**Background**

A delivery company wants to bring groceries, bottles and hot meals the last kilometre without a driver. It needs a battery-driven delivery robot that uses the sidewalk, carries one locked load and opens for the customer at the door. Remote staff watch over it.

**Goals**

- Carry 20 kg in at least 55 litres, with room for a flat 400 mm pizza box and upright bottles 300 mm tall.
- Drive at 8 km/h and turn on the spot.
- Run for 8 hours at an average of 130 W from a 36 V supply.
- Change the battery in the street without tools, and stay online for 10 minutes meanwhile.
- Open and close the lid under power without trapping fingers. Staff must be able to open it when the power is dead.

**Constraints**

- 100 robots a year.
- At most 1,000 mm long, and able to pass an 800 mm doorway.
- At most 70 kg empty.
- 90 mm clear under the body when laden.
- Come down a 100 mm kerb laden, and hold on a 15% ramp with the power off.
- An emergency stop in reach of bystanders, which halts the laden robot within 1 m from full speed on level ground.
- IP55 for cargo and electronics, outdoors all year.
- A flag that reaches at least 1.1 m above the ground, so that drivers see it behind parked cars.
- It carries the sensor set that the driving software expects: one lidar (80 mm across, 82 mm high, four M4 on a 40 mm square) with a view all round while driving, five wide-angle cameras and one telephoto, two radars, two antennas, and nine ultrasonic sensors, three looking forward and six back. Servicing the outer skin must not upset their calibration.
- The made parts, with tooling spread over the first year, should cost no more than €6,000 a robot.

**Design reasoning**

**What the sidewalk asks**

I expect the parts to add up to more than the 70 kg allowed, so I size for 80 kg plus 20 kg of cargo. That is 981 N, or 163 N a wheel if six share it evenly. A 15% ramp pulls with 981 × 0.148 = 145 N. The hard cases are turning on the spot and coming off a kerb.

**Six driven wheels, none steered**

Steering needs wheel arches, and those eat cargo width. Driving the two sides at different speeds needs none, but the tyres scrub. With axles 290 mm apart, the middle pair hardly scrubs. At a friction of 0.65 the other four resist with 4 × 163 × 0.65 × 0.29 = 123 N m. Six wheels at 7 N m, 100 mm radius and 325 mm from the centreline give 137 N m.

Four wheels on the same 580 mm base would save about 8 kg, yet they need 170 N m and give 91. So six it is. The wheels stand outside the 580 mm body, because track is turning lever. Over the caps the robot is 720 mm wide.

Each wheel is a bought direct-drive hub motor: 7 N m rated, 13 peak, and 212 rpm at 8 km/h on a 200 mm tyre. Gearmotors inside would need six sealed shafts through the wall and would take the battery's room. Each hub also has a spring-applied brake of 3 N m. Six hold 18 N m / 0.1 m = 180 N, against the ramp's 145.

**Keeping six wheels on the ground**

Six rigid axles would leave some wheels in the air. The middle and rear wheels of each side therefore share a rocker, pivoted midway between them at z = 190. The front wheels hang from fixed hangers. With the front wheels on a 100 mm kerb, the body pitches by atan(100/435) = 13°. With the middle wheels up as well, the rocker turns 13.6° against the body. It meets rubber buffers at 12° and can swing 15° each way.

Swing arms with coil springs would add a pivot at every wheel. A leaf spring is arm and spring in one. Each pack has five leaves of 50 × 1.9 mm spring steel. Standing laden, the root sees 163 N × 119 mm / (5 × 30 mm³) = 129 MPa in bending. A single leaf of equal strength would be 4.2 mm thick and 2.2 times as stiff. Rubber buffers over the axles end the travel.

The wheel stands 68 mm outboard of its pack and twists it too. I estimate 925 MPa for a 100 mm drop at 2 km/h and 1,210 MPa at 8 km/h, close to yield. I therefore set its speed limit at kerbs to 2 km/h.

**A body that is its own frame**

A welded frame of 30 × 30 × 2 steel tube, about 6 m of it, weighs some 10 kg and still needs a tub for the electronics. Instead, a 5 mm ASA pan and a 4 mm ASA basket are screwed to two cross beams, 80 × 25 × 4 aluminium tube. With two side rails these weigh under 3 kg. The beams take the hangers and pivot blocks, and bent aluminium bulkheads carry the basket's rim at each end.

The cost aim decides the shells. I reckon an injection mould for one of them at €100,000, or €1,000 a robot. Eight large shells would overspend the whole budget. Thermoformed ASA needs only a simple tool for each, so the shapes get draft and large radii, and a router cuts the openings.

Pieces full of bosses, such as sensor panels and pedestal, are sintered PA12 with no tooling. Bulkheads, hinge fork and lidar tower are laser-cut and bent 5052. Hangers and rockers are milled 6061-T6, which needs no casting pattern. Only the tyre, the wheel cap and the small rubber collar of the ultrasonic sensors get moulds: there are six or nine of each in every robot.

**Cargo above, battery below**

Inside its 6 mm felt liner the basket measures about 503 × 440 mm at the floor and holds some 61 litres up to the rim. A dome in the lid gives 336 mm of headroom for bottles.

A battery loaded from above would lie under the customer's goods. It slides out of the rear on acetal rails instead, behind a quarter-turn lock. Ninety cells give 36 V × 30 Ah = 1,080 Wh, or 8.3 hours at 130 W from a full charge. A fixed 21.6 V, 3 Ah pack holds 65 Wh. At its 4 A limit, 86 W, it keeps the computer on for 45 minutes.

**A lid that moves by itself**

A hinge at the rear would put the open lid between customer and basket. I hinge it in front, in a barrel joined to the lidar's pedestal, so the basket is open from behind and from both sides.

The lid weighs about 5 kg with its centre some 300 mm from the hinge: 15 N m. The gearmotor gives 14 rated and 22 peak, so it is over its rating only in the first part of the lift. Someone leaning on the edge would wreck the gears. A slip clutch lets go at 2 × 0.3 × 1,600 N × 21 mm = 20 N m, about 30 N at the edge. Rubber safety edges on the nose reopen the lid if a finger lies in the gap.

At the rear a worm gearmotor swings a claw over the lid's striker. Pulling with 60 N at 37 mm, on a ramp of 0.2 with friction of 0.2, takes 0.9 N m of its 1.5. Without power, a key turns the striker out of the claw. The lid is then lifted against its weight and the clutch, with (15 + 20) N m / 0.68 m = 51 N at the edge.

**Sensors on structure, not on skin**

The lidar sits on two plates bolted to the front bulkhead, above everything but the flag, with the telephoto camera hung under it. The other sensors sit on the bulkheads or on panels screwed to them. Nose, side panels and rear panel come off without moving any of them.

**Leads and water**

Four sealed aluminium boxes hold the electronics, two in the pan and two behind the nose. Motor leads leave through the hollow axles, loop beside the springs and enter by M25 glands. With the slit insert out, a gland's 21 mm bore passes the 20 mm plug. Plugs within reach of one another are keyed differently unless their pins agree. The pan has two duckbill drains.

**Building and reaching it**

The pan comes first, then beams, rockers, wheels and battery. Bulkheads, basket, electronics, hinge and sensors follow, then the side panels, the nose and the lid, and last the pedestal, the rear panel and the mast. The two lower boxes come out through the basket's floor, under a cover with twelve screws. Six screws and the plugs of the two safety edges free the nose, which slides off forward with the lid open.

**Check against the brief**

- Volume of 100 a year: met by the choice of processes.
- Length: met, 897 mm from the front camera's lens to the rear stop button. Doorway: met, 720 mm.
- Empty mass: **missed**. I estimate 80 kg against 70; the hub motors alone are 6 × 2.8 = 17 kg. Two wheels fewer would save 8 kg but lose the turn on the spot, so I ask the buyer: will 80 kg do?
- Cargo: 61 litres, pizza box and bottles met. The 20 kg is to be proved by a load test.
- 8 km/h: met by the motor's rating. Turning on the spot: met at a friction of 0.65; grippier ground draws on peak torque.
- 8 hours: **missed** by calculation, to be tested. The pack is charged only to 41 V, to leave room for braking energy, and that costs about a tenth, more than the 4% of margin: 1,080 × 0.9 / 130 = 7.5 hours. It takes 70 larger cells, size 21700 with 5 Ah each: 36 × 35 × 0.9 / 130 = 8.7 hours. Cold and ageing may eat up that margin, so their loss has to be reckoned in. The case has no room to grow, so it must still be shown that they fit into it with their protection board.
- Battery change without tools: met. Staying online: 45 minutes by calculation.
- Lid: finger safety **missed** at the sides and rear, and to be tested all round; opening without power met, by the key and a lift of about 51 N. Opening under power met, 15 N m against the clutch's 20; closing onto the seal to be tested. The sides and rear have no safety edge, though weight and clutch press there with 51 N and more, so safety edges must line them too; at 6 × 7 mm they need a wider seam than the 3 mm there.
- Clearance under the body: met between the springs, about 102 mm at the screw heads. The loops of the motor leads are drawn at 91 mm, too close for slack cable, and must be tied higher. **Missed** at the spring clamps near the wheels, which hang down to 66 mm. The packs must move on top of the axles, clear of kerbs too; only 93.5 − 90 = 3.5 mm is then left under the axle's flat, so the clamp plate there has to be worked out anew.
- Kerb: to be tested. Once the front wheels are down from 100 mm, their spring clamps just reach the kerb's top and may scrape it. Striking a kerb at 4 km/h or more will probably bend a front spring pack, and so may a 150 mm drop at full speed. The driving software must therefore keep the 2 km/h limit, which isn't in the model, and the packs' fatigue life at 925 MPa a kerb is still to be worked out. Climbing a 100 mm kerb depends on grip and is not promised.
- Ramp: met, 180 N against 145.
- Emergency stop: reach met. The button at the rear, 510 mm up, is in reach only from behind and beside the robot, so a second one, in series with it, is on the front, 410 mm up. It sits on a bracket on the front bulkhead's left wing, since a blow on the front panel would push at two cameras. Brakes and motors together give 48 N m, or 480 N, so 0.51 m by calculation; to be tested. The brakes alone would take 1.37 m, so either the motors' share must be shown to survive a single fault, or the hubs need stronger brakes.
- IP55: to be tested for cargo and boxes. Nose and pan are only vented and drained. The four light boards lie unsealed behind their panels and must be potted; the lid and lock motors, lidar, radars, antennas and the battery's plug and socket have no IP rating yet and need one.
- Flag: met, its top is at about 1,250 mm.
- Sensor set and calibration: all carried, and fixed to structure. The lidar's view is clear but for the 7 mm flag rod.
- Cost: not costed; the made parts and their tools must be priced against the €6,000 before release. Formed shells, tool-free printed parts and bent sheet serve it.

The larger cells, the safety edges at the lid's sides and rear, the spring packs on top of the axles, the higher loops of the motor leads, the potting of the light boards and the IP ratings named above are not in the model yet, and all six hold up its release.

design.py (build123d, millimetres) builds the pieces and their assembly, and ends with product, the parts list, where each made piece names the folder of its shop programs. Its other words: bodies: what moves as one, the first standing still; joins: how the copies of a body hold; joints: a tree, each at 0 in the pose drawn; after: joints that move first; holds_by: the pair that keeps a setting, or hand, or load; stops: copies that meet at the end of a range; rolls: how it runs on the floor; springs: their two ends; cables: drawn only; order: each copy with the way it comes from, and how far; show: about six seconds of the product at work; comes_out: pulls right out; along: threaded on before the wire is fixed; flexes: a piece that bends as the hinge; bends: pressed aside as the other moves; carries: the load of its use; yearly: how many are made in a year; spec: the ratings, loads, sizes and flows of such a product; drives: what moves each axis; tools: tool points with their payload. Part 1 of 5:

FILE: design.py
"""Six-wheeled sidewalk delivery robot. x points forward, y to its left; the origin is on the floor under the middle axle."""

import math
from collections import defaultdict
from contextlib import contextmanager
from functools import cache

from build123d import *


# ---------------------------------------------------------------- sizes

# Wheels
TYRE_D, TYRE_W, TYRE_R, RIM_D = 200, 50, 16, 150
TREAD_COUNT, TREAD_W, TREAD_DEPTH = 36, 4, 2
TYRE_STRETCH, RIM_RIBS, RIB_W, RIB_H, RIM_LIP = 0.02, 12, 4, 2, 16.5
AXLE_PITCH, TRACK = 290, 650
AXLE_Z = TYRE_D / 2
HUB_D, HUB_OUT, CAP_WALL, CAP_SEAT_D = 108, 35, 2, 146
CAP_GROOVE_D = CAP_SEAT_D - 1.2
AXLE_D, AXLE_FLATS, AXLE_HEAD = 16, 13, 4
SLOTS, POLES, STATOR_R, SLOT_FLOOR_R, TOOTH_W = 27, 30, 63.2, 45, 7
BRAKE_BORE, BRAKE_D, BRAKE_FACE, BRAKE_GAP = 49, 77, 17, 0.3

# Springs and axle clamps
REACH = AXLE_PITCH / 2
LEAF_Y, LEAF_Z, LEAF_W, LEAF_T, LEAVES = 257, 88, 50, 1.9, 5
ROOT_L, CLAMP_L, CLAMP_T, SEAT_H = 26, 46, 7.94, 16
ROOT_BOLTS, ROOT_DOWELS, SEAT_DOWELS = [(12, -13), (12, 13)], [(5.5, -20), (5.5, 20)], [(-17, 0), (17, 0)]
DOWEL_L, DOWEL_SLIP, LEAF_DOWEL_OUT = {4: 12, 6: 28, 8: 20}, 6.1, 4
CLAMP_X, CLAMP_Y = 14.5, 15
CLAMP_BOLTS = [(x, y) for x in (-CLAMP_X, CLAMP_X) for y in (-CLAMP_Y, CLAMP_Y)]
SPACER_BOLTS, SPACER_ROWS = [(-CLAMP_X, 0), (CLAMP_X, 0)], [(0, -CLAMP_Y), (0, CLAMP_Y)]
SLEEVE_D, SPACER_L, SPACER_T, SHIM_T, CAMBER = 12, 41, 8, 0.38, 1.8
PACK_Z, NUT_PLATE_Z = LEAF_Z - LEAVES * LEAF_T - SHIM_T, LEAF_Z - LEAF_T - SPACER_T
LEAF_LEVELS = [*(PACK_Z + k * LEAF_T for k in range(LEAVES - 1)), LEAF_Z - LEAF_T]
CLAMP_TOP = AXLE_Z + AXLE_FLATS / 2 + CLAMP_T
FLEX_X = ROOT_L + (REACH - CLAMP_L / 2 - ROOT_L) / 3
FLEX_Z = (LEAF_Z + PACK_Z) / 2
TOUCH, FLEX, ROCK = 9, 12, 15  # an axle meets its buffer after 14 mm, and has squeezed it home after 18
BUFFER_D, BUFFER_H, BUFFER_X, BUFFER_Y, BUFFER_ARM = 25, 15, 56, 246, 14
ROCK_TOUCH, BOGIE_BUFFER_H = 12, 25  # a bogie meets its buffer before the end of its swing

# Hangers and bogies
HANGER_X, BOGIE_X, PIVOT_Z = REACH + ROOT_L / 2, -REACH, 190
ARM_IN, ARM_OUT, ARM_STEP = LEAF_Y - LEAF_W / 2, LEAF_Y + LEAF_W / 2, 262
HANGER_IN, HEAD_R, FLANK, POCKET_DEPTH = 228, 34, 50, 42
ROCKER_STEP = 266  # a rocker's arms swing up inboard of the skirt
HANGER_POCKET, ROCKER_POCKET = (8, 170, 50), (42, -44, 46)  # x, z, diameter
PIN_D, PIN_SEAT_D, COLLAR_D, PIN_THREAD = 20, 16, 30, 12
PIN_FLATS, PIN_FLATS_Z = 27, (26, 42)  # for a 27 mm spanner
BUSH_D, BUSH_L, BUSH_FLANGE, PIVOT_CAP_D, PIVOT_RECESS = 23, 21.5, 1.5, 34, 7
BLOCK_IN, BLOCK_OUT, BLOCK_W, BLOCK_R = 134, 178, 72, 22
END_PLAY = 0.2

# Skin
HALF_W, X_REAR, X_SEAM, X_FRONT, X_REAR_SEAM = 290, -444, 150, 422, -421.5
NOSE_TAPER, FRONT_BOW, FRONT_R, REAR_R, CREASE_R, LID_STEP, LID_STEP_L = 3, 1400, 95, 80, 200, 1, 4
Z_TUCK, Z_SKIRT, Z_SEAM, Z_TOP, EDGE_R = 190, 203, 545.5, 622, 50
X_HOOD, HOOD_SLOPE, HOOD_R = 205, 18, 330
SKIN, GAP, DRAFT, GLUE = 3, 3, 3, 0.1
Z_RIM, Z_LID = Z_SEAM - GAP / 2, Z_SEAM + GAP / 2
NOTCH_APEX, NOTCH_ANGLE, NOTCH_R = 246, 48, 42
SCOOP_X, SCOOP_Z, REBATE = (-356, 94), (Z_TUCK, 281), 5
STRIP_Z = (524, 541)
CHEEK_Z, CHEEK_X, CHEEK_R, X_LID, Z_LID_KNEE = 442, 207, 25, 258, 595
EDGE_W, EDGE_DEPTH, EDGE_FOOT = 6, 7, 8
GUTTER_Z, GUTTER_HALF, GUTTER_W, GUTTER_LIP, GUTTER_FALL, PRINT_WALL = 545, 150, 16, 10, 3, 2.5
LUG_X, LUG_Y, LUG_W, LUG_T, FOOT_X, FOOT_Y, FOOT_T = 236, 228, 40, 6, (243, 347), 202, 6
GRILLE_X, GRILLE_Z, GRILLE_H, MESH = (165, 355), 262, 37, 6
FACE_W, FACE_H, FACE_R, FACE_Z = 444, 212, 32, 393
TAIL_W, TAIL_H, TAIL_Z = 410, 112, 420
BAR_Y, BAR_L, BAR_W, BAR_DEPTH, BAR_SCREWS = 126, 194, 46, 16, 94
PANE_Y, PANE_Z, PANE_W, PANE_H = -189, 347, 50, 46
MAST_X, MAST_Z, MAST_D, MAST_T, MAST_LEAN, ROD_D = 52, 479, 62, 30, 3, 7
MAST_TOP, MAST_BOLTS, POST_W, POST_DEPTH, POST_T, POST_R = 1250, 18, 56, 20, 2.28, 2.5

# Pan
Z_FLOOR, Z_DECK, PAN_T, PAN_HALF, PAN_R = 106, 238, 5, 192, 40
PAN_REAR, PAN_KNEE, PAN_FRONT, DECK_INSET = -380, 215, 395, 12
PAN_SLOPE = 29
Z_PAN = Z_FLOOR + PAN_T
DRAIN_X, DRAIN_D, GLAND_D, SEAL_WASHER_T = (-78, 182), 10, 25, 1.5

# Structure
SHEET, BEND_R = 3.04, 4
BEND = SHEET + BEND_R
BEAM_W, BEAM_H, BEAM_T, BEAM_L = 80, 25, 4, 552
Z_BEAM = Z_DECK + SHEET
Z_BASKET = Z_BEAM + BEAM_H
PLATE_L, PLATE_Y = 150, (200, 276)
BOLT_X, HANGER_BOLTS_Y, BLOCK_BOLTS_Y, BEAM_BOLT_Y = 24, (236.5, 253.5), (143, 169), 214
HANGER_DOWELS, BLOCK_DOWELS, HANGER_DOWEL_OUT, BLOCK_DOWEL_OUT = [(-13, 245), (13, 245)], [(-28, 156), (28, 156)], 14, 8
SIDE_RAIL_Y, SIDE_RAIL_W, SIDE_RAIL_H, SIDE_RAIL_T = 242.5, 30, 40, 4
SIDE_RAIL_X = (BOGIE_X - BEAM_W / 2, HANGER_X + BEAM_W / 2 - 1)
BASKET_X, BASKET_HALF, BASKET_T, BASKET_R, BASKET_FOOT = (-377, 166), 240, 4, 45, 16
WELL_X, WELL_HALF, COVER_X, COVER_HALF, COVER_T = (-98, 111), 152, (-123, 136), 178, 1.9
COVER_GASKET_T, COVER_LIFT, COVER_EDGE, COVER_PITCH = 3, 2, 9, 115
RIM_X, RIM_HALF, RIM_R, LINER_T = (-414, 203), 280, 60, 6
Z_LEDGE = Z_RIM - BASKET_T
FRONT_X, REAR_X, LEDGE_W = HANGER_X + BEAM_W / 2, -412, 26
WING_Y, WING_X, WING_Z, REAR_HALF = 230, 378, (300, 430), 215
CLEAT_X, CLEAT_Y, CLEAT_L, CLEAT_W, CLEAT_H, CLEAT_T = (-326, 50), 257, 40, 35, 30, 3
CLEAT_BACK = HALF_W - REBATE - SKIN - GLUE - CLEAT_Y
POST_Y = CLEAT_Y + CLEAT_BACK - CLEAT_T - GLUE
MAST_PLATE_D, MAST_PLATE_T = MAST_D - 12, HALF_W - SKIN - POST_Y
SEAL_W, SEAL_H, Z_LID_SKIN, SKIN_INSET, LID_SKIN_FRONT = 10, 9.5, 551, 3.85, 200
DOME_X, DOME_HALF, DOME_LEAN = (-372, 76), 225, 20

# Lid hinge and pedestal
HINGE_X, HINGE_Z, BARREL_R, BARREL_HALF, EAR_OUT, HINGE_CAP_D, BARREL_BLEND = 235, 642, 38, 128.5, 155, 54, 6
LID_OPEN, LID_NOTCH_X, LID_NOTCH_HALF, CAP_GRIP = 80, 198, 143, 7
FORK_Y, FORK_R, FORK_T, FORK_BEND, TOWER_Y, TOWER_Z = 101, 30, 4.76, 6, 43, (462, 530)
YOKE_X, YOKE_W, YOKE_T, YOKE_HALF, ARM_T, WEB, WEB_T = 118, 60, 15, 136, 4.76, 50, 1.5
MOTOR_D, MOTOR_L, MOTOR_PCD, SHAFT_D, SHAFT_L, KEY, KEYWAY = 52, 160, 40, 12, 25, 4, 7.8
HUB_FLANGE_D, HUB_FLANGE_T, HUB_BOSS_D, HUB_BOSS_L, HUB_PCD = 46, 6, 22, 36.2, 34
CLUTCH_D, CLUTCH_SPIGOT, CLUTCH_PCD, CLUTCH_FACE, LINING_T, CLUTCH_RING_T, DISC_SPRING_H = 47, 38, 30, 5.5, 1.5, 3.42, 0.8
JOURNAL_D, JOURNAL_L, SQUARE, SQUARE_L = 16, 16, 12, 7
LID_STOP, STOP_PCD, STOP_PIN_D, DOG_D, DOG_L, DOG_W, DOG_T = 82, 36, 8, 26, 48, 10, 6.35
PEDESTAL_X, PEDESTAL_L, PEDESTAL_W, PEDESTAL_R, HEAD_TOP = 296, 144, 118, 22, 26
HEAD_SEAM = [(220, 691), (262, 677), (318, 655), (345, 622), (372, 580)]
LIDAR_X, LIDAR_Z, LIDAR_TILT, LIDAR_D, LIDAR_H = 309, 708, 8, 76, 82
LIDAR_BOLTS = [(x, y) for x in (-20, 20) for y in (-20, 20)]
SEAT_T, SEAT_X, SEAT_WAY, BARREL_FOOT = 12, (-68, 30), 22, (279, 601)
LIDAR_BASE, LIDAR_CORD, LIDAR_GLAND = 16, 3, (2.4, 4)
TELE_X, TELE_Z, TELE_FACE, TELE_WINDOW_D = 342, 653, 361, 34

# Lock
LOCK_Z, LOCK_OPEN, CLAW_X, CLAW_T, CLAW_R = 495, 40, -426, 6.35, 37.3
STRIKER_T, STRIKER_W, STRIKER_TAIL, LOCK_BLOCK_X, LOCK_BLOCK_W, LOCK_BLOCK_T = 3.42, 18, 10, (-15, 30), 30, 8
STRIKER_PIN, RELEASE_X, RELEASE_Z, LOCK_RIB_HALF, GROMMET_D = (8, 14), -440, 571, 60, 12
STRIKER_L = RELEASE_Z - LOCK_Z - CLAW_R + STRIKER_PIN[0] / 2 + 0.3
CAM_D, CAM_FLATS, CAM_WALL = 19, 16, 12  # the double-D of a 19 mm cam lock
SENSOR_Y, SENSOR_Z, SENSOR_H, SENSOR_T = (-60.5, -10.5), 523, 14, 10

# Battery
PACK_W, PACK_H, PACK_WALL, PACK_X, PACK_MID = 206, 66, 2, (-368, -112), 160
HOLDER_W, HOLDER_H = 199, 60
HATCH_W, HATCH_H, BAY_X, BAY_PLAY, BAY_FOOT = 280, 69, (-308, -96), 2, 134
RAIL_Y, RAIL_W, RAIL_X, CAM_LOCK_Y = 80, 20, (BAY_X[0], -115), 122
RAIL_H, BAY_H = PACK_MID - PACK_H / 2 - Z_PAN, PACK_MID + PACK_H / 2 + 3 - Z_PAN
MOUTH_X, MOUTH_FLARE, THROAT_W, THROAT_H = (-361, BAY_X[0] - 1), (31, 6), PACK_W + 2, PACK_H + 2.5
PACK_NOSE, PACK_TAPER, SPIGOT_PLAY, GUIDE_D, GUIDE_L, GUIDE_Y = 13, 25, 0.8, 8, 27, 60
HATCH_GAP, GASKET_W, GASKET_T, GASKET_SEAT = 2, 4, 4, 1
TONGUE_Z, TONGUE_W, RAMP_L, RAMP_H, BACKUP = 19.1, 22, 12, 2, (70, 120, 26)
KEY_END = TONGUE_Z + 3
FUSE_Y, FUSE_HOLDER = 33, (14, 28, 18)

# Electronics boxes
BOX_L, BOX_W, BOX_H, BOX_WALL, BOX_FLOOR, BOX_R, BOX_LEDGE = 190, 140, 36, 7, 4, 16, 12
CORD, GROOVE_W, GROOVE_DEPTH, PCB = 2.5, 3.175, 1.75, 1.6
BOX_BOLTS = [(u, v) for u in (-89, 89) for v in (-64, 64)]
BOARD_BOLTS = [(u, v) for u in (-77, 77) for v in (-52, 52)]
BOARD_L, BOARD_W, BOARD_R = 172, 122, 14
SOCKET_H = BOX_H - BOX_LEDGE - PCB
# The sizes of circular connectors: M23, M16, M12 and SMA
NECK, PLUG_L = {"Main": 23, "Power": 16, "Signal": 12, "Coaxial": 6.35}, {"Main": 50, "Power": 40, "Signal": 32, "Coaxial": 24}
SIZE_OF, PANEL_NUT_T, NECK_L = {"Power A": "Main", "Power B": "Main", "Signal RF": "Coaxial"}, 2.5, 11.5
PLUG_Z = BOX_H + SHEET + PANEL_NUT_T + 0.5
SINK_W, SINK_L, SINK_H, FAN, FAN_T, FAN_PITCH = 70, 80, 22, 60, 15, 50
MODULE, DRIVER, DRIVER_V, HEAT_BAR, THERMAL_PAD = (70, 45), (15.9, 11, 3.6), 21, (120, 12, 17), 2.5
SONAR_PINS, SONAR_PADS, SONAR_BOARD_D, SONAR_BOARD_Z, BAR_PADS = 5, 8, 24, -20.4, 80
DUMP_SIZE, DUMP_BOLTS = (98, 47.5, 26), [(u, v) for u in (-29, 29) for v in (-18.5, 18.5)]
LEAD_PITCH, LEAD_HOLE, LEAD_TOP, STRIP_SOCKET_X = 2.2, 0.8, 13, 135
MODULE_PEGS = {(-34.4, -18.925): 1.6, (34.4, -18.925): 1.1}  # of a JEDEC 260-pin SO-DIMM socket
# The angle between the two keys of each kind of socket. Within a lead's reach, only sockets whose pins agree are of one kind; RF is coaxial
KEYS = {"Power A": 60, "Power B": 85, "Power C": 110, "Power D": 135, "Power E": 160, "Power F": 35, "Signal A": 60, "Signal B": 90, "Signal C": 120, "Signal RF": None}
# Each box's sockets: the kind, the place on the board and, if it is turned, the angle
PORTS = {
    "Motor": {"supply": ("Power B", -71, 0, 90), "dump": ("Power F", 74, 0, 270),
              "rear right": ("Power C", -48, -46, 180), "middle right": ("Power C", 0, -46, 180), "front right": ("Power C", 48, -46, 180),
              "rear left": ("Power C", -48, 46), "middle left": ("Power C", 0, 46), "front left": ("Power C", 48, 46)},
    "Platform": {"battery": ("Power A", -70, 24, 180), "motors": ("Power B", -70, -24, 180), "backup": ("Power D", 68, 20),
                 "computer": ("Power E", 68, -20), "body": ("Power E", 34, -46, 180), "front sonars": ("Signal A", 44, 48),
                 "rear sonars": ("Signal A", 12, 48), "stop": ("Signal B", -20, 48), "front stop": ("Signal B", 36, 0), "key": ("Signal C", -4, -48)},
    "Carrier": {"supply": ("Power E", 74, -26), "lidar": ("Power D", 55, 44, 180), "telephoto": ("Signal A", 76, 28),
                "front camera": ("Signal A", 54, 16), "left camera": ("Signal A", 76, 4), "left radar": ("Signal A", 54, -8),
                "left antenna": ("Signal RF", -12, 51), "right camera": ("Signal A", -54, 16), "right radar": ("Signal A", -76, 28),
                "low camera": ("Signal A", -76, 2), "right antenna": ("Signal RF", -56, 44), "fan": ("Signal A", -76, -26), "rear camera": ("Signal A", -54, -12)},
    "Body": {"supply": ("Power E", -50, -44), "lock": ("Signal B", 0, -46), "tail lights": ("Signal A", 25, -46), "lid sensor": ("Signal A", 50, -46), "lid motor": ("Power C", -50, 45),
             "right strip": ("Signal A", -25, 46), "left strip": ("Signal A", 50, 46), "right bar": ("Signal A", -74, 0), "left bar": ("Signal A", 74, 0),
             "right edge": ("Signal A", 0, 46), "left edge": ("Signal A", 25, 46)},
}

COARSE = {3: 0.5, 4: 0.7, 5: 0.8, 6: 1, 8: 1.25, 12: 1.75}
CLEAR = {3: 3.4, 4: 4.5, 5: 5.5, 6: 6.6, 8: 9}
CLINCH_HOLE = {4: 5.4, 5: 6.4}
LEAD_IN, CUTTER_R = 0.5, 10
RIVET_NUT_D, PILOT, SONAR_BORE, LENS_D, CAMERA_EARS = 7, 2.3, 22, 18, 15.5

X, Y, Z = Vector(1, 0, 0), Vector(0, 1, 0), Vector(0, 0, 1)
SIDES = {"right": -1, "left": 1}
BOTH = (-1, 1)
ORIGIN = Location()
BASE, HANG = (Align.CENTER, Align.CENTER, Align.MIN), (Align.CENTER, Align.CENTER, Align.MAX)
CUT, KEEP = Mode.SUBTRACT, Mode.INTERSECT


def sin(degrees):
    return math.sin(math.radians(degrees))


def cos(degrees):
    return math.cos(math.radians(degrees))


def tan(degrees):
    return math.tan(math.radians(degrees))


# ---------------------------------------------------------------- places


def facing(point, normal, along=None):
    """A place whose z axis is the normal."""
    return Plane(point, x_dir=along, z_dir=normal).location


def behind(places, depth):
    """The same places on the far face of a wall, looking the other way."""
    return [at * Pos(0, 0, -depth) * Rot(180, 0, 0) for at in places]


def raised(places, height):
    return [at * Pos(0, 0, height) for at in places]


def on_side(places, side):
    """Places on the left whose axes lie in x and z, or their mirror images."""
    return [Pos(0, (side - 1) * at.position.Y) * at for at in places]


def pattern(frame, points, z=0):
    return [frame * Pos(u, v, z) for u, v in points]


def circle_of(diameter, count, start=0):
    return [(diameter / 2 * cos(start + 360 * k / count), diameter / 2 * sin(start + 360 * k / count)) for k in range(count)]


def on_face(y, z, out=0):
    """On the bowed front panel, which lies 1 under the skin; x of the place points up."""
    normal = Vector(math.sqrt(1 - (y / FRONT_BOW) ** 2), y / FRONT_BOW, 0)
    return facing(Vector(X_FRONT - FRONT_BOW, 0, z) + normal * (FRONT_BOW - 1 + out), normal, Z)


def on_tail(y, z, out=0, along=Z):
    return facing((X_REAR + 1 - out, y, z), -X, along)


def on_cheek(x, z, side, out=0):
    """On the tapering side of the nose."""
    normal = Vector(sin(NOSE_TAPER), side * cos(NOSE_TAPER), 0)
    return facing(Vector(x, side * (HALF_W - (x - X_SEAM) * tan(NOSE_TAPER)), z) + normal * out, normal, Z)


def on_pan(x, z, side):
    """On the outside of the pan's side wall."""
    return facing((x, side * (PAN_HALF - (Z_DECK - z) * tan(DRAFT)), z), (0, side * cos(DRAFT), -sin(DRAFT)), X)


def under_pan(points):
    return [facing((x, y, Z_FLOOR), -Z) for x, y in points]


def under_deck(points):
    return [facing((x, y, Z_DECK - PAN_T), -Z) for x, y in points]


FRONT_FACE = FRONT_X + SHEET
SLOPE = Pos(PAN_KNEE, 0, Z_FLOOR) * Rot(0, -PAN_SLOPE, 0) * Pos(92, 0, PAN_T)
HATCH = facing((PAN_REAR + (Z_DECK - PACK_MID) * tan(DRAFT), 0, PACK_MID), (-cos(DRAFT), 0, -sin(DRAFT)), Y)
LIDAR, LIDAR_PLUG = Pos(LIDAR_X, 0, LIDAR_Z) * Rot(0, LIDAR_TILT, 0), Pos(-22, 0)
MAST = Pos(MAST_X, -HALF_W - MAST_T / 2 - 2, MAST_Z) * Rot(0, MAST_LEAN, 0)
MAST_BASE = facing((MAST_X, -HALF_W, MAST_Z), -Y, (cos(MAST_LEAN), 0, -sin(MAST_LEAN)))
LOCK = facing((REAR_X + SHEET, 0, LOCK_Z), -X, Y)
RELEASE = facing((RELEASE_X, 0, RELEASE_Z), -X, -Z)
GROMMET = facing((DOME_X[0] + (RELEASE_Z - Z_LID_SKIN) * tan(DOME_LEAN), 0, RELEASE_Z), (cos(DOME_LEAN), 0, -sin(DOME_LEAN)))
DUMP = facing((FRONT_FACE, 165, 492), X, Y)
BOXES = {"Motor": Pos(30, -72, Z_PAN), "Platform": Pos(30, 72, Z_PAN),
         "Carrier": facing((FRONT_FACE, -103, 370), X, Y), "Body": facing((FRONT_FACE, 103, 370), X, Y)}

FACE_SONARS = [on_face(-176, 473, 4), on_face(0, 315, -1), on_face(176, 473, 4)]
TAIL_SONARS = [on_tail(y, 448, 1) for y in (-120, -60, 60, 120)]
CORNER_SONARS = [on_tail(side * 180, 448, 9) * Rot(-side * 35, 0, 0) for side in BOTH]
FRONT_CAMERA, LOW_CAMERA, REAR_CAMERA = on_face(0, 477, -9), on_face(PANE_Y, PANE_Z, -22), on_tail(0, 448, -11, Y)
SIDE_CAMERAS = {side: on_cheek(178, 517, side, -12) for side in BOTH}
FACE_BARS = [on_face(side * BAR_Y, FACE_Z) for side in BOTH]
TAIL_BARS = [on_tail(side * 104, 394, along=Y) for side in BOTH]
STOP_SWITCH, KEY_SWITCH = facing((REAR_X, -90, 510), -X, Z), facing((REAR_X, 0, 315), -X, Z)
SWITCH_DEPTH, MUSHROOM_D, MUSHROOM_PROUD, KEY_SWITCH_D = REAR_X - X_REAR, 40, 24, 31
SWITCH_HOLES = [(at * Pos(0, 0, SWITCH_DEPTH), d + GAP) for at, d in ((STOP_SWITCH, MUSHROOM_D), (KEY_SWITCH, KEY_SWITCH_D))]
FRONT_STOP = facing((372, 187, 410), X, Z)  # between the left light bar and the panel's edge, no further forward than the front camera
# The bogies' glands lie under the opening in the basket's floor, and the front ones are reached from the nose
GLANDS = {(wheel, side): behind([on_pan(x, z, side)], PAN_T)[0] for side in BOTH for wheel, x, z in (("rear", -60, 180), ("middle", 0, 200), ("front", 195, 165))}

# Screws, each at the face that its head bears on
BOX_SCREWS = {name: behind(pattern(at, BOX_BOLTS), PAN_T if name in ("Motor", "Platform") else SHEET) for name, at in BOXES.items()}
RAIL_SCREWS = under_pan([(x, side * RAIL_Y) for x in (RAIL_X[0] + 25, RAIL_X[1] - 25) for side in BOTH])
BAY_SCREWS = under_pan([(x, side * (BAY_FOOT - 10)) for x in (BAY_X[0] + 25, BAY_X[1] - 25) for side in BOTH])
MOUTH_SCREWS = under_pan([(x, side * 100) for x in (MOUTH_X[0] + 16, MOUTH_X[1] - 8) for side in BOTH])
STRAP_SCREWS = behind(pattern(SLOPE, [(0, side * (BACKUP[1] / 2 + 18)) for side in BOTH]), PAN_T)
REAR_FOOT_SCREWS = under_deck([(REAR_X + 17, y) for y in (-180, 0, 180)])
CLEAT_SCREWS = {side: under_deck([(x, side * CLEAT_Y) for x in CLEAT_X]) + [Pos(x, side * CLEAT_Y, Z_RIM) for x in CLEAT_X] for side in BOTH}
NOSE_SCREWS = {side: under_deck([(255, side * 212), (335, side * 222)]) for side in BOTH}
LUG_SCREWS = {side: Pos(LUG_X, side * LUG_Y, Z_LEDGE + LUG_T) for side in BOTH}
MAST_SCREWS = behind(pattern(MAST_BASE, [(-MAST_BOLTS, 0), (MAST_BOLTS, 0)]), HALF_W - POST_Y + POST_T)
RIM_SCREWS = {"front": [Pos(FRONT_FACE - 17, y, Z_RIM) for y in (-170, 0, 170)], "rear": [Pos(REAR_X + 17, y, Z_RIM) for y in (-170, -60, 60, 170)]}
SIDE_RAIL_SCREWS = {side: [Pos(BOGIE_X + u, side * HANGER_BOLTS_Y[1], Z_BASKET + SIDE_RAIL_T) for u in (-BOLT_X, BOLT_X)] for side in BOTH}
SIDE_RAIL_BOLTS = {side: [Pos(HANGER_X - BOGIE_X, 0) * at for at in SIDE_RAIL_SCREWS[side]] for side in BOTH}
COVER = Pos(sum(COVER_X) / 2, 0, Z_BASKET + BASKET_T)
FLOOR_SCREWS = {end: [Pos(x, k * COVER_PITCH, Z_BASKET + BASKET_T) for k in (-1, 0, 1)] for end, x in (("rear", COVER_X[0] + COVER_EDGE), ("front", COVER_X[1] - COVER_EDGE))}
FLOOR_NUTS = pattern(COVER, [(u, side * (COVER_HALF - COVER_EDGE)) for u in (-90, 0, 90) for side in BOTH])
COVER_STOPS = FLOOR_SCREWS["front"] + FLOOR_SCREWS["rear"] + FLOOR_NUTS
COVER_SCREWS = raised(COVER_STOPS, COVER_LIFT + COVER_T)
BULKHEAD_SCREWS = [facing((FRONT_FACE, y, Z_BEAM + BEAM_H / 2), X) for y in (-200, -70, 70, 200)]
TOWER_SCREWS = {side: [facing((FRONT_FACE + FORK_T + SHEET, side * 66, z), X) for z in (TOWER_Z[0] + 14, TOWER_Z[1] - 14)] for side in BOTH}
SEAT_SCREWS = {side: [LIDAR * facing((x, side * (TOWER_Y + SHEET), -SEAT_T / 2), side * Y) for x in (-32, 6)] for side in BOTH}
PEDESTAL_SCREWS = {side: [facing((x, side * 52, 676), side * Y) for x in (288, 302)] for side in BOTH}
HEAD_SCREWS = pattern(LIDAR, [(-54, side * 20) for side in BOTH], 5)
TELE_SCREWS = [facing((TELE_X + SHEET, side * 16, TELE_Z), X) for side in BOTH]
CORNER_SCREWS = {side: [facing((FRONT_FACE + 6, side * 262, z), X) for z in (486, 518)] for side in BOTH}
FACE_SCREWS = {side: [facing((WING_X - 14, side * WING_Y, z), side * Y) for z in (WING_Z[0] + 14, WING_Z[1] - 22)] for side in BOTH}
TAIL_SCREWS = [facing((REAR_X + SHEET, side * 190, z), X) for side in BOTH for z in (352, 488)]
SPACERS = [facing((REAR_X, side * 150, z), -X) for side in BOTH for z in (280, 512)]
RADARS = {side: facing((270, side * WING_Y, 372), side * Y, X) for side in BOTH}
RADAR_BOLTS = [(-26, 0), (26, 0)]
ANTENNAS = {side: Pos(315, side * 192, WING_Z[1]) for side in BOTH}
FRONT_STOP_SCREWS = [facing((345, WING_Y, z), Y) for z in (345, 377)]
LOCK_BOLTS = [(u, v) for u in (-9, 24) for v in (-9, 9)]
SENSOR_SCREWS = [facing((REAR_X - SENSOR_T, y, SENSOR_Z), -X) for y in (-54, -42)]
DOCK = facing((BAY_X[1] + BEND, 0, PACK_MID), X, Y)
DOCK_BOLTS, GUIDES = [(-24, 0), (24, 0)], [(-GUIDE_Y, 0), (GUIDE_Y, 0)]
YOKE_SCREWS = {side: [facing((YOKE_X + u, side * (YOKE_HALF + ARM_T), Z_TOP - SKIN - YOKE_T / 2), side * Y) for u in (-20, 20)] for side in BOTH}
FORKS = {side: facing((HINGE_X, side * FORK_Y, HINGE_Z), side * Y, X) for side in BOTH}
HUBS = {side: facing((HINGE_X, side * (YOKE_HALF + ARM_T), HINGE_Z), side * Y, X) for side in BOTH}
MOTOR_BOLTS, HUB_BOLTS, STOP_PINS = circle_of(MOTOR_PCD, 4, 45), circle_of(HUB_PCD, 4, 45), circle_of(STOP_PCD, 2)
CLUTCH_BOLTS = circle_of(CLUTCH_PCD, 4, 45)
FAN_BOLTS = [(u, v) for u in (-FAN_PITCH / 2, FAN_PITCH / 2) for v in (-FAN_PITCH / 2, FAN_PITCH / 2)]
SINK_BOLTS = [(-FAN_PITCH / 2, -34), (FAN_PITCH / 2, 34)]
DRIVERS = [(u, math.copysign(DRIVER_V, v)) for _, u, v, *_ in PORTS["Motor"].values() if v]
HEAT_BAR_BOLTS = [(u, v) for v in (-DRIVER_V, DRIVER_V) for u in (-24, 24)]
AXLE_BUFFER = Pos(FLEX_X, 0, FLEX_Z) * Rot(0, -TOUCH, 0) * Pos(REACH - FLEX_X, 0, CLAMP_TOP - FLEX_Z + BUFFER_H) * Rot(180, 0, 0)  # from the spring's root
FRONT_BUFFER = Pos(REACH, LEAF_Y) * AXLE_BUFFER


def beam_bolts(rows, x=0):
    return [(x + u, side * y) for u in (-BOLT_X, BOLT_X) for y in rows for side in BOTH]


def deck_bolts():
    return beam_bolts(HANGER_BOLTS_Y, HANGER_X) + beam_bolts([BEAM_BOLT_Y], BOGIE_X)


def size_of(kind):
    return SIZE_OF.get(kind, kind.split()[0])


def contacts(kind):
    """A socket's pins from number 1 on: x, y and the hole in the board."""
    ring = lambda d, angles, hole: [(d / 2 * cos(a), d / 2 * sin(a), hole) for a in angles]
    four, centre = ring(5, (45, 135, 225, 315), 1.1), [(0, 0, 1.1)]
    pins = {"Main": [(-5, -3, 3.8), (5, -3, 3.8), *ring(14, (50, 90, 130), 1.2)],
            "Power": [(-4.6, -2.5, 2), (0, -5.3, 2), (4.6, -2.5, 2), *((x, y, 0.8) for x, y in [*circle_of(12.4, 13, 21)[:6], (-2.4, 1.2), (2.4, 1.2), (0, 3), (0, -0.8)])],
            # IEC 61076-2-101: code A has seven contacts on a 5.5 circle and one in the centre, B four on a 5 circle and one in the centre, C those four
            "Signal A": [*ring(5.5, (57, 10, -45, -90, -135, 170, 123), 0.9), (0, 0, 0.9)], "Signal B": four + centre, "Signal C": four,
            "Signal RF": [(0, 0, 1.5), *ring(7.2, (45, 135, 225, 315), 1.5)]}
    return pins.get(kind) or pins[size_of(kind)]


def ports(box, kind, z=0):
    return [Pos(u, v, z) * Rot(0, 0, sum(angle)) for name, u, v, *angle in PORTS[box].values() if kind in (name, size_of(name))]


def buffer_bolts(side):
    return [(BOGIE_X + u, side * BUFFER_Y) for u in (-BUFFER_X, BUFFER_X)]


# ---------------------------------------------------------------- features, used inside a BuildPart


def slab(xs, ys, zs, mode=Mode.ADD):
    with Locations(tuple(sum(span) / 2 for span in (xs, ys, zs))):
        Box(*(abs(b - a) for a, b in (xs, ys, zs)), mode=mode)


def rod(d, z0, z1, places=(ORIGIN,), mode=Mode.ADD):
    if places:
        with Locations(*raised(places, (z0 + z1) / 2)):
            Cylinder(d / 2, abs(z1 - z0), mode=mode)


def holes(places, d, depth):
    """Plain holes that go in from the places' faces."""
    rod(d, -depth, 0, places, CUT)


def drilled(places, d, depth):
    """Blind holes that end in the drill's point."""
    with Locations(*places):
        add(turned([(0, 1), (d / 2, 1), (d / 2, -depth), (0, -depth - d / 2 / tan(59))]), mode=CUT)


def lead_in(places, d):
    """A chamfer at the mouth of a bore."""
    with Locations(*places):
        add(turned([(0, 0), (d / 2 + LEAD_IN, 0), (d / 2 - 1, -LEAD_IN - 1), (0, -LEAD_IN - 1)]), mode=CUT)


def tap_drill(d):
    return round(d - COARSE[d] + 0.01, 1)


def tapped(places, d, depth):
    """Blind tapped holes, drilled three pitches deeper than the thread."""
    holes(places, d, depth)
    drilled(places, tap_drill(d), depth + 3 * COARSE[d])


def dowel_seats(places, d, out):
    """Reamed holes for dowels that stand out so far."""
    depth = DOWEL_L[d] - out + 2
    holes(places, d, depth)
    drilled(places, d - 0.2, depth)


def double_d(at):
    """The seat of a cam lock, whose flats keep its barrel from turning."""
    with BuildSketch(Plane(at)) as seat:
        Circle(CAM_D / 2 + 0.15)
        Rectangle(2 * CAM_D, CAM_FLATS + 0.3, mode=KEEP)
    extrude(seat.sketch, -CAM_WALL - 2, mode=CUT)


def outline(points, frame=Plane.XY):
    """A polygon; a third number rounds that corner."""
    with BuildSketch() as sketch:
        Polygon(*(p[:2] for p in points), align=None)
        for x, y, *radius in points:
            if radius:
                fillet(sketch.vertices().sort_by_distance((x, y, 0))[0], radius[0])
    return frame * sketch.sketch


def rounded(length, width, radius, at=ORIGIN):
    with BuildSketch() as sketch:
        if 2 * radius < min(length, width):
            RectangleRounded(length, width, radius)
        else:
            SlotOverall(max(length, width), min(length, width), rotation=0 if length > width else 90)
    return at * sketch.sketch


def pad(length, width, radius, z0, z1, places=(ORIGIN,), mode=Mode.ADD):
    """A rounded rectangle or slot between two heights."""
    for at in raised(places, min(z0, z1)):
        extrude(rounded(length, width, radius, at), abs(z1 - z0), dir=Plane(at).z_dir, mode=mode)


def across(points, ys, mode=Mode.ADD):
    """An outline in x and z, extruded between two values of y."""
    extrude(outline(points, Plane.XZ.offset(-min(ys))), abs(ys[1] - ys[0]), dir=Y, mode=mode)


def merged(*outlines):
    """Outlines in x and z as one, with the cutter's radius in the corners where they meet."""
    with BuildSketch() as sketch:
        add([outline(points) for points in outlines])
        offset(amount=CUTTER_R)
        offset(amount=-CUTTER_R)
    return Plane.XZ * sketch.sketch


def turned(points):
    """An outline in radius and z, revolved."""
    with BuildPart() as part:
        revolve(outline(points, Plane.XZ), Axis.Z)
    return part.part


def elbow(start, end, first, second, thickness=SHEET, radius=BEND_R):
    """A sheet's bend about the line from start to end, between two directions from that line."""
    start, end = Vector(start), Vector(end)
    corners = [start + first * radius, start + first * (radius + thickness), end + first * (radius + thickness), end + first * radius]
    revolve(Face(Wire.make_polygon(corners)), Axis(start, first.cross(second)), first.get_angle(second))


def handed(part, side):
    """A piece drawn for the left side, or its mirror image."""
    return part if side > 0 else mirror(part, Plane.XZ)


# ---------------------------------------------------------------- skin


@cache
def plan(inset=0):
    """The body's outline from above."""
    y = HALF_W - 245 * tan(NOSE_TAPER)
    x = X_FRONT - FRONT_BOW + math.sqrt(FRONT_BOW**2 - y**2)
    with BuildSketch() as sketch:
        with BuildLine():
            Polyline((x, y), (X_SEAM, HALF_W), (X_REAR, HALF_W), (X_REAR, -HALF_W), (X_SEAM, -HALF_W), (x, -y))
            ThreePointArc((x, -y), (X_FRONT, 0), (x, y))
        make_face()
        for at, radius in ((x, FRONT_R), (X_SEAM, CREASE_R), (X_REAR, REAR_R)):
            fillet([v for v in sketch.vertices() if abs(v.X - at) < 0.01], radius)
        if inset:
            offset(amount=-inset)
    return sketch.sketch


def roof(inset=0):
    """The body's top line from the side: flat over the cargo, falling over the nose."""
    knee = X_HOOD - inset * tan(HOOD_SLOPE / 2)
    return [(-500, 0), (500, 0), (500, Z_TOP - inset - (500 - knee) * tan(HOOD_SLOPE)), (knee, Z_TOP - inset, HOOD_R - inset), (-500, Z_TOP - inset)]


@cache
def skin(inset=0, lid=False):
    """The body as one solid. The lid's walls lean in by the draft."""
    foot = Z_LID - 7 if lid else Z_TUCK + inset
    with BuildPart() as part:
        extrude(Pos(0, 0, foot) * plan(inset), Z_TOP + 10 - foot, dir=Z, taper=DRAFT * lid)
        if lid:
            slab((X_LID + 30, 500), (-400, 400), (0, 700), CUT)
        across(roof(inset), (-400, 400), KEEP)
        top = [edge for face in part.faces() if face.normal_at().Z > 0.5 for edge in face.edges()]
        rim = [edge for edge in top if abs(edge.center().Y) > 1 or abs(edge.center().X) > 400]
        fillet(rim + ([] if lid else list(part.faces().sort_by(Axis.Z)[0].edges())), EDGE_R - inset)
    return part.part


def wall(outer, inner, zs):
    """A layer of the upright part of the skin, between two depths under its surface."""
    with BuildPart() as part:
        extrude(Pos(0, 0, zs[0]) * plan(outer), zs[1] - zs[0], dir=Z)
        extrude(Pos(0, 0, zs[0]) * plan(inner), zs[1] - zs[0], dir=Z, mode=CUT)
    return part.part


def notch(x, less=0):
    """The arch in the skirt over a spring's root."""
    apex = NOTCH_APEX - less / sin(NOTCH_ANGLE)
    half = (apex - Z_TUCK) * tan(NOTCH_ANGLE)
    return [(x - half, Z_TUCK), (x + half, Z_TUCK), (x, apex, NOTCH_R - less)]


def seam_x(z):
    """The slanted edge of the nose, behind which lie the corner insert and the lid."""
    return CHEEK_X + (X_LID - CHEEK_X) * (z - CHEEK_Z) / (Z_LID_KNEE - CHEEK_Z)


def hood_edge(back):
    """The nose's edge beside the lid, from the rim up, so far in front of the seam."""
    return [(seam_x(Z_RIM) + back, Z_RIM), (X_LID + back, Z_LID_KNEE, 30), (X_LID + back, Z_TOP + 10)]


def nose_cut():
    foot, *edge = hood_edge(EDGE_W)
    return [(X_SEAM - 20, CHEEK_Z), (CHEEK_X, CHEEK_Z, CHEEK_R), (seam_x(Z_RIM), Z_RIM), (*foot, 6.5), *edge, (X_SEAM - 20, Z_TOP + 10)]


def lid_cut():
    corner = seam_x(Z_LID) - GAP
    return [(corner - 30, Z_LID - 10), (corner - 30, Z_LID), (corner, Z_LID, 12), (X_LID - GAP, Z_LID_KNEE), (X_LID - GAP, Z_TOP + 10), (X_LID + 60, Z_TOP + 10), (X_LID + 60, Z_LID - 10)]


def lid_notch():
    return [(LID_NOTCH_X, -LID_NOTCH_HALF, 8), (X_LID + 20, -LID_NOTCH_HALF), (X_LID + 20, LID_NOTCH_HALF), (LID_NOTCH_X, LID_NOTCH_HALF, 8)]


def hood_slot():
    """Round the pedestal and under the barrel, so that the nose slides off forward."""
    with BuildSketch() as sketch:
        add(rounded(PEDESTAL_L + GAP, PEDESTAL_W + GAP, PEDESTAL_W, Pos(PEDESTAL_X, 0)))
        add(rounded(80, 2 * BARREL_HALF + GAP, 6.5, Pos(BARREL_FOOT[0] - 40, 0)))
    return Pos(0, 0, Z_LID) * sketch.sketch


def grille_outline(grow=0):
    length = GRILLE_X[1] - GRILLE_X[0]
    return rounded(length + 2 * grow, GRILLE_H + 2 * grow, 15 + grow, Plane.XZ.location * Pos(sum(GRILLE_X) / 2, GRILLE_Z))


def face_outline(grow=0):
    return rounded(FACE_W + 2 * grow, FACE_H + 2 * grow, FACE_R + grow, facing((X_FRONT + 20, 0, FACE_Z), X, Y))


def tail_outline(grow=0):
    return rounded(TAIL_W + 2 * grow, TAIL_H + 2 * grow, 24 + grow, facing((X_REAR - 20, 0, TAIL_Z), X, Y))




def make_nose():
    with BuildPart() as part:
        add(skin())
        add(skin(SKIN), mode=CUT)
        slab((X_SEAM + GAP / 2, 500), (-400, 400), (Z_SKIRT, 700), KEEP)
        across(nose_cut(), (-400, 400), CUT)
        across(notch(HANGER_X), (-400, 400), CUT)
        extrude(grille_outline(), 400, both=True, mode=CUT)
        extrude(face_outline(GAP), 80, dir=-X, mode=CUT)
        extrude(hood_slot(), 100, dir=Z, mode=CUT)
    return part.part


EDGE_SOCKET = facing((X_LID + (EDGE_W + EDGE_FOOT) / 2, 175, Z_LID_KNEE + 1), -Z, Y)


def make_safety_edge(side):
    """A hollow rubber switch strip that fills the seam where the lid closes on the nose; its foot is stuck under the nose's edge."""
    band = lambda back: hood_edge(0) + hood_edge(back)[::-1]
    with BuildPart() as part:
        for depth, back in ((0.5, EDGE_W - GLUE), (SKIN + GLUE, EDGE_W + EDGE_FOOT)):
            with BuildPart():
                across(band(back), (BARREL_HALF + GAP, 400))
                add(skin(depth), mode=KEEP)
        add(skin(EDGE_DEPTH), mode=CUT)
        slab((0, 500), (0, 400), (0, Z_LID + 1), CUT)
    with BuildPart() as edge:
        add(handed(part.part, side))
        add(on_side([EDGE_SOCKET], side)[0] * make_lead_socket())
    return edge.part


def make_nose_bracket(side):
    """Glued into the nose's shoulder. Its screw is reached with the lid open"""
    ys, xs = (LUG_Y - LUG_W / 2, LUG_Y + LUG_W / 2), (278, 325)
    with BuildPart() as part:
        slab(xs, (ys[0], 400), (Z_LEDGE - 25, Z_TOP))
        add(skin(2 * SKIN), mode=CUT)
        slab((LUG_X - 14, xs[0]), ys, (Z_LEDGE, Z_LEDGE + LUG_T))
        slab(xs, (ys[0], 400), (Z_LEDGE, Z_LEDGE + SKIN))
        for y in (ys[0], ys[1] - SKIN):
            across([(LUG_X - 14, Z_LEDGE), (xs[1], Z_LEDGE), (xs[1], Z_TOP), (xs[0], Z_TOP), (xs[0], Z_LEDGE + 40), (LUG_X - 14, Z_LEDGE + LUG_T)], (y, y + SKIN))
        add(skin(SKIN + GLUE), mode=KEEP)
        holes([LUG_SCREWS[1]], CLEAR[5], LUG_T)
    return handed(part.part, side)


def make_gutter():
    """Under the hood's slot. It leads what runs down the pedestal out past the backup pack, and its lip clears the pedestal as the nose slides off"""
    floor, half = Pos(BARREL_FOOT[0], 0, GUTTER_Z) * Rot(0, -GUTTER_FALL, 0), GUTTER_W / 2

    def band(inner, outer):
        for grow, mode in ((outer, Mode.ADD), (inner, CUT)):
            pad(PEDESTAL_L + GAP + 2 * grow, PEDESTAL_W + GAP + 2 * grow, PEDESTAL_W, GUTTER_Z - 10, Z_TOP, [Pos(PEDESTAL_X, 0)], mode)
            slab((X_SEAM, BARREL_FOOT[0] + grow), (-GUTTER_HALF, GUTTER_HALF), (GUTTER_Z - 10, Z_TOP), mode)

    with BuildPart() as part:
        band(half, half + 10)
        across(roof(SKIN + PRINT_WALL), (-200, 200), CUT)
        with BuildPart():
            band(half - PRINT_WALL, half)
        across(roof(SKIN + GLUE), (-200, 200), KEEP)
        for outer, height in ((half, PRINT_WALL), (PRINT_WALL - half, GUTTER_LIP)):
            with BuildPart():
                band(-half, outer)
                split(bisect_by=Plane(floor * Pos(0, 0, height)), keep=Keep.BOTTOM)
        split(bisect_by=Plane(floor), keep=Keep.TOP)
    return part.part


@cache
def flank(inset=0):
    """The solid under the left side panel, with the rebate for the light strip and the low scoop."""
    corner, lean = X_REAR + REAR_R, inset * tan(22.5)
    y, axis = HALF_W - inset, HALF_W - REAR_R
    section = outline([(axis, Z_TUCK + inset), (y, Z_TUCK + inset, EDGE_R - inset), (y, STRIP_Z[0] - REBATE - lean), (y - REBATE, STRIP_Z[0] - lean),
                       (y - REBATE, Z_RIM + 40), (axis, Z_RIM + 40)], Plane.YZ.offset(corner))
    length, height, ramp = SCOOP_X[1] - SCOOP_X[0], SCOOP_Z[1] - SCOOP_Z[0], 30
    grow = inset * tan(ramp / 2) - REBATE / tan(ramp)
    floor = facing((sum(SCOOP_X) / 2, y - REBATE, sum(SCOOP_Z) / 2), Y, X)
    with BuildPart() as part:
        extrude(section, X_SEAM + 40 - corner, dir=X)
        revolve(section, Axis((corner, axis, 0), Z), 90)
        loft([rounded(length + 2 * g, height + 2 * g, 20 + g, floor * Pos(0, 0, (g - grow) * tan(ramp))) for g in (grow, grow + 12)], mode=CUT)
    return part.part


def side_holes(side):
    """Places and sizes of the holes for the light strip's socket and for the mast."""
    lead = [(facing((STRIP_SOCKET_X, side * HALF_W, sum(STRIP_Z) / 2), side * Y, X), 12)]
    return lead + [(at, CLEAR[5]) for at in pattern(MAST_BASE, [(-MAST_BOLTS, 0), (MAST_BOLTS, 0)]) if side < 0]


def make_side_panel(side):
    with BuildPart() as part:
        add(handed(flank(), side))
        add(handed(flank(SKIN), side), mode=CUT)
        slab((X_REAR_SEAM + GAP / 2, X_SEAM - GAP / 2), (-400, 400), (Z_SKIRT, Z_RIM), KEEP)
        for x in (BOGIE_X, HANGER_X):
            across(notch(x), (-400, 400), CUT)
        for at, d in side_holes(side):
            holes([at], d, 12)
    return part.part


def make_rear_panel():
    with BuildPart() as part:
        add(skin())
        add(skin(SKIN), mode=CUT)
        slab((-500, X_REAR_SEAM - GAP / 2), (-400, 400), (Z_SKIRT, Z_RIM), KEEP)
        extrude(tail_outline(GAP), 40, dir=X, mode=CUT)
        holes(raised(SPACERS, REAR_X - X_REAR), CLEAR[5], SKIN)
        for at, d in SWITCH_HOLES:
            holes([at], d, SKIN)
    return part.part


def lid_form(inset=0):
    """The lid as one solid. It steps in along a crease that carries on the seam between side panel and nose."""
    rear = skin(inset, True).split(Plane.YZ.offset(X_SEAM - LID_STEP_L / 2), Keep.BOTTOM)
    front = skin(inset + LID_STEP, True).split(Plane.YZ.offset(X_SEAM + LID_STEP_L / 2), Keep.TOP)
    with BuildPart() as part:
        loft([rear.faces().sort_by(Axis.X)[-1], front.faces().sort_by(Axis.X)[0]], ruled=True)
        add([rear, front])
    return part.part


def make_lid():
    with BuildPart() as part:
        add(lid_form())
        add(lid_form(SKIN), mode=CUT)
        slab((-500, 500), (-400, 400), (Z_LID, 700), KEEP)
        across(lid_cut(), (-400, 400), CUT)
        extrude(outline(lid_notch(), Plane.XY.offset(Z_LID)), 100, dir=Z, mode=CUT)
        holes(raised([RELEASE], 4), CAM_D + 6, 10)
    return part.part


def tub(xs, half, radius, z_open, z_shut, foot, lean=DRAFT):
    """A drafted solid from its wide face at z_open to its rounded end at z_shut."""
    way = Z if z_shut > z_open else -Z
    with BuildPart() as part:
        extrude(rounded(xs[1] - xs[0], 2 * half, radius, facing((sum(xs) / 2, 0, z_open), way, X)), abs(z_shut - z_open), taper=lean)
        fillet(part.faces().sort_by(Axis((0, 0, 0), way))[-1].edges(), foot)
    return part.part


def on_sheet(shape, z_face, way, blend):
    """A shape that rises along way from a thick sheet whose face is at z_face, blended into it."""
    with BuildPart() as part:
        add(shape)
        slab((-700, 700), (-500, 500), (z_face, z_face - 20 * way))
        land = max((f for f in part.faces().filter_by(Plane.XY) if abs(f.center().Z - z_face) < 0.01), key=lambda f: f.area)
        fillet(land.inner_wires()[0].edges(), blend)
    return part.part


def dome(grow=0):
    """The lid's inner skin, whose dome gives bottles headroom"""
    more = grow / cos(DOME_LEAN)
    shape = tub((DOME_X[0] - more, DOME_X[1] + more), DOME_HALF + more, 70 + more, Z_LID_SKIN, Z_TOP - 2 * SKIN + grow, 15 + grow, DOME_LEAN)
    return on_sheet(shape, Z_LID_SKIN + grow, 1, 10 - grow)


def lid_skin_outline():
    """A glue line inside the lid's walls, which step in at the crease."""
    half = lambda x: HALF_W - SKIN_INSET - LID_STEP - 0.1 - (x - X_SEAM) * tan(NOSE_TAPER)
    with BuildSketch() as sketch:
        add(plan(SKIN_INSET))
        add(outline([(-500, -half(-500)), (LID_SKIN_FRONT, -half(LID_SKIN_FRONT)), (LID_SKIN_FRONT, half(LID_SKIN_FRONT)), (-500, half(-500))]), mode=KEEP)
    return Pos(0, 0, Z_LID_SKIN) * sketch.sketch

def striker_slot():
    """Outside the seal; the striker swings up through it."""
    return rounded(18, 66, 4, Pos(CLAW_X + 1.5, 20, Z_LID_SKIN))


def make_lid_skin():
    with BuildPart() as part:
        add(dome(SKIN))
        add(dome(), mode=CUT)
        extrude(lid_skin_outline(), 100, dir=Z, mode=KEEP)
        extrude(striker_slot(), SKIN, dir=Z, mode=CUT)
        holes([GROMMET], GROMMET_D, SKIN + 1)  # for the driver of the striker's screw
    return part.part


def make_lock_rib():
    """A box glued to both skins of the lid, which spreads the pull of the lock that it carries"""
    half, foot, xs = LOCK_RIB_HALF, Z_LID_SKIN + SKIN + GLUE, (-500, DOME_X[0] + 18)
    with BuildPart() as room:
        for ys in ((PRINT_WALL - half, -CAM_D - 4), (-CAM_D, half - 4)):
            slab((RELEASE_X + 6, xs[1]), ys, (foot, Z_TOP))
        add(skin(SKIN + PRINT_WALL, True), mode=KEEP)
        add(dome(SKIN + PRINT_WALL), mode=CUT)
        slab((-500, RELEASE_X + CAM_WALL), (-CAM_D, CAM_D), (foot, Z_TOP), CUT)
        pad(26, 2 * CAM_D, 4, foot, foot + 5, [Pos(RELEASE_X + CAM_WALL + 13, 0)])
        slab((RELEASE_X + 6, RIM_X[0]), (CAM_D, half - 4), (foot, foot + 5))
    with BuildPart() as part:
        slab(xs, (-half, half), (foot, Z_TOP))
        add(skin(SKIN + GLUE, True), mode=KEEP)
        add(dome(SKIN + GLUE), mode=CUT)
        add(room.part, mode=CUT)
        rod(CAM_D + 5, -6, 0, [RELEASE])
        double_d(RELEASE)
        holes([GROMMET], GROMMET_D + 8, 10)
        rod(24, -half, half, [facing((DOME_X[0] - 20, 0, RELEASE_Z + 15), Y)], CUT)
    return part.part


def make_grommet():
    r = GROMMET_D / 2
    with BuildPart() as part:
        add(turned([(0, 1.5), (r + 2, 1.5, 1), (r + 2, 0), (r + 0.3, 0), (r + 0.3, -SKIN), (r + 1, -SKIN), (r - 1, -SKIN - 2), (0, -SKIN - 2)]))
    return part.part


def make_lid_dam():
    """It shuts the front of the hollow lid against rain; the glue also fills the slots round the hinge arms"""
    with BuildPart() as part:
        extrude(section(skin(SKIN + LID_STEP, True), Plane.YZ.offset(LID_NOTCH_X), mode=Mode.PRIVATE), SKIN, dir=-X)
        slab((0, 500), (-400, 400), (0, Z_LID_SKIN + SKIN), CUT)
        for side in BOTH:
            slab((0, 500), (side * (YOKE_HALF - 0.5), side * (YOKE_HALF + ARM_T + 0.5)), (587, 700), CUT)
    return part.part


def basket_shape(grow=0):
    xs = (BASKET_X[0] - grow, BASKET_X[1] + grow)
    return tub(xs, BASKET_HALF + grow, BASKET_R + grow, Z_RIM, Z_BASKET + BASKET_T - grow, BASKET_FOOT + grow)


def basket_form(grow=0):
    return on_sheet(basket_shape(grow), Z_RIM - grow, -1, BASKET_T + 2 - grow)


def rim_outline(inset=0, z=Z_RIM):
    return rounded(RIM_X[1] - RIM_X[0] - 2 * inset, 2 * (RIM_HALF - inset), RIM_R - inset, Pos(sum(RIM_X) / 2, 0, z))


def well_outline():
    """The opening in the basket's floor, through which the pan's boxes come out."""
    return rounded(WELL_X[1] - WELL_X[0], 2 * WELL_HALF, 10, Pos(sum(WELL_X) / 2, 0, Z_BASKET))


def basket_holes():
    return [*RIM_SCREWS["front"], *RIM_SCREWS["rear"], *FLOOR_SCREWS["front"], *FLOOR_SCREWS["rear"], *CLEAT_SCREWS[-1][2:], *CLEAT_SCREWS[1][2:]]


def make_basket():
    """The load-bearing cargo basket"""
    with BuildPart() as part:
        add(basket_form(BASKET_T))
        add(basket_form(), mode=CUT)
        extrude(rim_outline(), 400, dir=-Z, mode=KEEP)
        extrude(well_outline(), BASKET_T, dir=Z, mode=CUT)
        holes(basket_holes(), CLEAR[5], BASKET_T)
        holes(FLOOR_NUTS, RIVET_NUT_D, BASKET_T)
    return part.part


def make_floor_cover():
    """Under the liner, over the pan's boxes"""
    with BuildPart() as part:
        pad(COVER_X[1] - COVER_X[0], 2 * COVER_HALF, 15, COVER_LIFT, COVER_LIFT + COVER_T, [COVER])
        holes(COVER_SCREWS, CLEAR[5], COVER_T)
    return part.part


def make_cover_gasket():
    """Closed-cell foam, which the cover squeezes by a third before it lies on its spacers"""
    low = (COVER_LIFT - COVER_GASKET_T) / 2
    with BuildPart() as part:
        pad(COVER_X[1] - COVER_X[0], 2 * COVER_HALF, 15, low, low + COVER_GASKET_T, [COVER])
        extrude(well_outline(), 20, dir=Z, mode=CUT)
        rod(10.5, low, low + COVER_GASKET_T, COVER_STOPS, CUT)
    return part.part


def liner_shape(inset=0):
    return Pos(0, 0, COVER_LIFT + COVER_T) * basket_shape(-GLUE - inset)


def make_liner():
    with BuildPart() as part:
        add(liner_shape())
        add(liner_shape(LINER_T), mode=CUT)
        slab((-500, 500), (-400, 400), (Z_RIM - 10, 700), CUT)
    return part.part


def pan_form(inset=0):
    """The pan's hull under its flange."""
    top = Z_DECK + 10
    rear = lambda z: PAN_REAR + inset / cos(DRAFT) + (Z_DECK - z) * tan(DRAFT)
    half = lambda z: PAN_HALF - inset / cos(DRAFT) - (Z_DECK - z) * tan(DRAFT)
    front = lambda z: PAN_FRONT - inset / cos(DRAFT) - (Z_DECK - z) * tan(DRAFT)
    floor, knee = Z_FLOOR + inset, PAN_KNEE - inset * tan(PAN_SLOPE / 2)
    chin = floor + (front(floor) - knee) / (1 / tan(PAN_SLOPE) - tan(DRAFT))
    with BuildPart() as part:
        across([(-450, top + 60), (-450, floor), (knee, floor, 80 - inset), (front(chin), chin, 42 - inset), (front(top + 60), top + 60)], (-300, 300))
        extrude(outline([(-half(0), 0), (half(0), 0), (half(400), 400), (-half(400), 400)], Plane.YZ), 500, both=True, mode=KEEP)
        fillet([e for e in part.edges() if abs(e.center().Y) > 100 and e.center().X > -449 and e.center().Z < top + 59], PAN_R - inset)
        across([(rear(0), 0), (500, 0), (500, top), (rear(top), top)], (-300, 300), KEEP)
        fillet([e for e in part.faces().sort_by(Axis.X)[0].edges() if e.center().Z < top - 1], 12 - inset)
    return on_sheet(part.part, Z_DECK - PAN_T + inset, -1, 2 + inset)


def hatch_outline(grow=0):
    return rounded(HATCH_W + 2 * grow, HATCH_H + 2 * grow, 8 + grow, facing((PAN_REAR - 10, 0, PACK_MID), X, Y))


def pan_holes():
    """The places and sizes of the pan's plain holes."""
    small = [*BOX_SCREWS["Motor"], *BOX_SCREWS["Platform"], *RAIL_SCREWS, *BAY_SCREWS, *STRAP_SCREWS, *REAR_FOOT_SCREWS, *CLEAT_SCREWS[-1][:2], *CLEAT_SCREWS[1][:2]]
    dowels = under_deck([(HANGER_X + x, side * y) for x, y in HANGER_DOWELS for side in BOTH])
    return [(small, CLEAR[5]), (NOSE_SCREWS[-1] + NOSE_SCREWS[1] + MOUTH_SCREWS, CLEAR[4]), (under_deck(buffer_bolts(-1) + buffer_bolts(1)) + dowels, CLEAR[6]),
            (under_deck(deck_bolts()), SLEEVE_D - 0.1), (under_pan([(x, 0) for x in DRAIN_X]), DRAIN_D)]


def make_pan():
    with BuildPart() as part:
        add(pan_form())
        add(pan_form(PAN_T), mode=CUT)
        extrude(plan(DECK_INSET), Z_DECK, dir=Z, mode=KEEP)
        extrude(hatch_outline(), 30, dir=X, mode=CUT)
        rod(COLLAR_D + 2, -300, 300, [facing((BOGIE_X, 0, PIVOT_Z), Y)], CUT)
        for places, d in [*pan_holes(), (list(GLANDS.values()), GLAND_D)]:
            holes(raised(places, 0.5), d, PAN_T + 1)
    return part.part


# ---------------------------------------------------------------- sensor panels, grilles and lights


def sonar_bosses(places):
    for at in places:
        with Locations(at):
            add(turned([(0, 0), (15, 0), (18, -5), (18, -8), (0, -8)]))
        rod(30, 0, 6, [at], CUT)
    holes(places, SONAR_BORE, 10)


def splayed_boss(at):
    """A short tube that turns a sonar on the rear panel out toward the robot's side."""
    with BuildPart() as tube:
        add(at * turned([(0, 0), (15, 0), (18, -5), (18, -32), (0, -32)]))
        slab((X_REAR + 4.5, 0), (-400, 400), (0, 700), CUT)
    add(tube.part)
    rod(30, -40, -8, [at], CUT)
    holes([at], SONAR_BORE, 10)
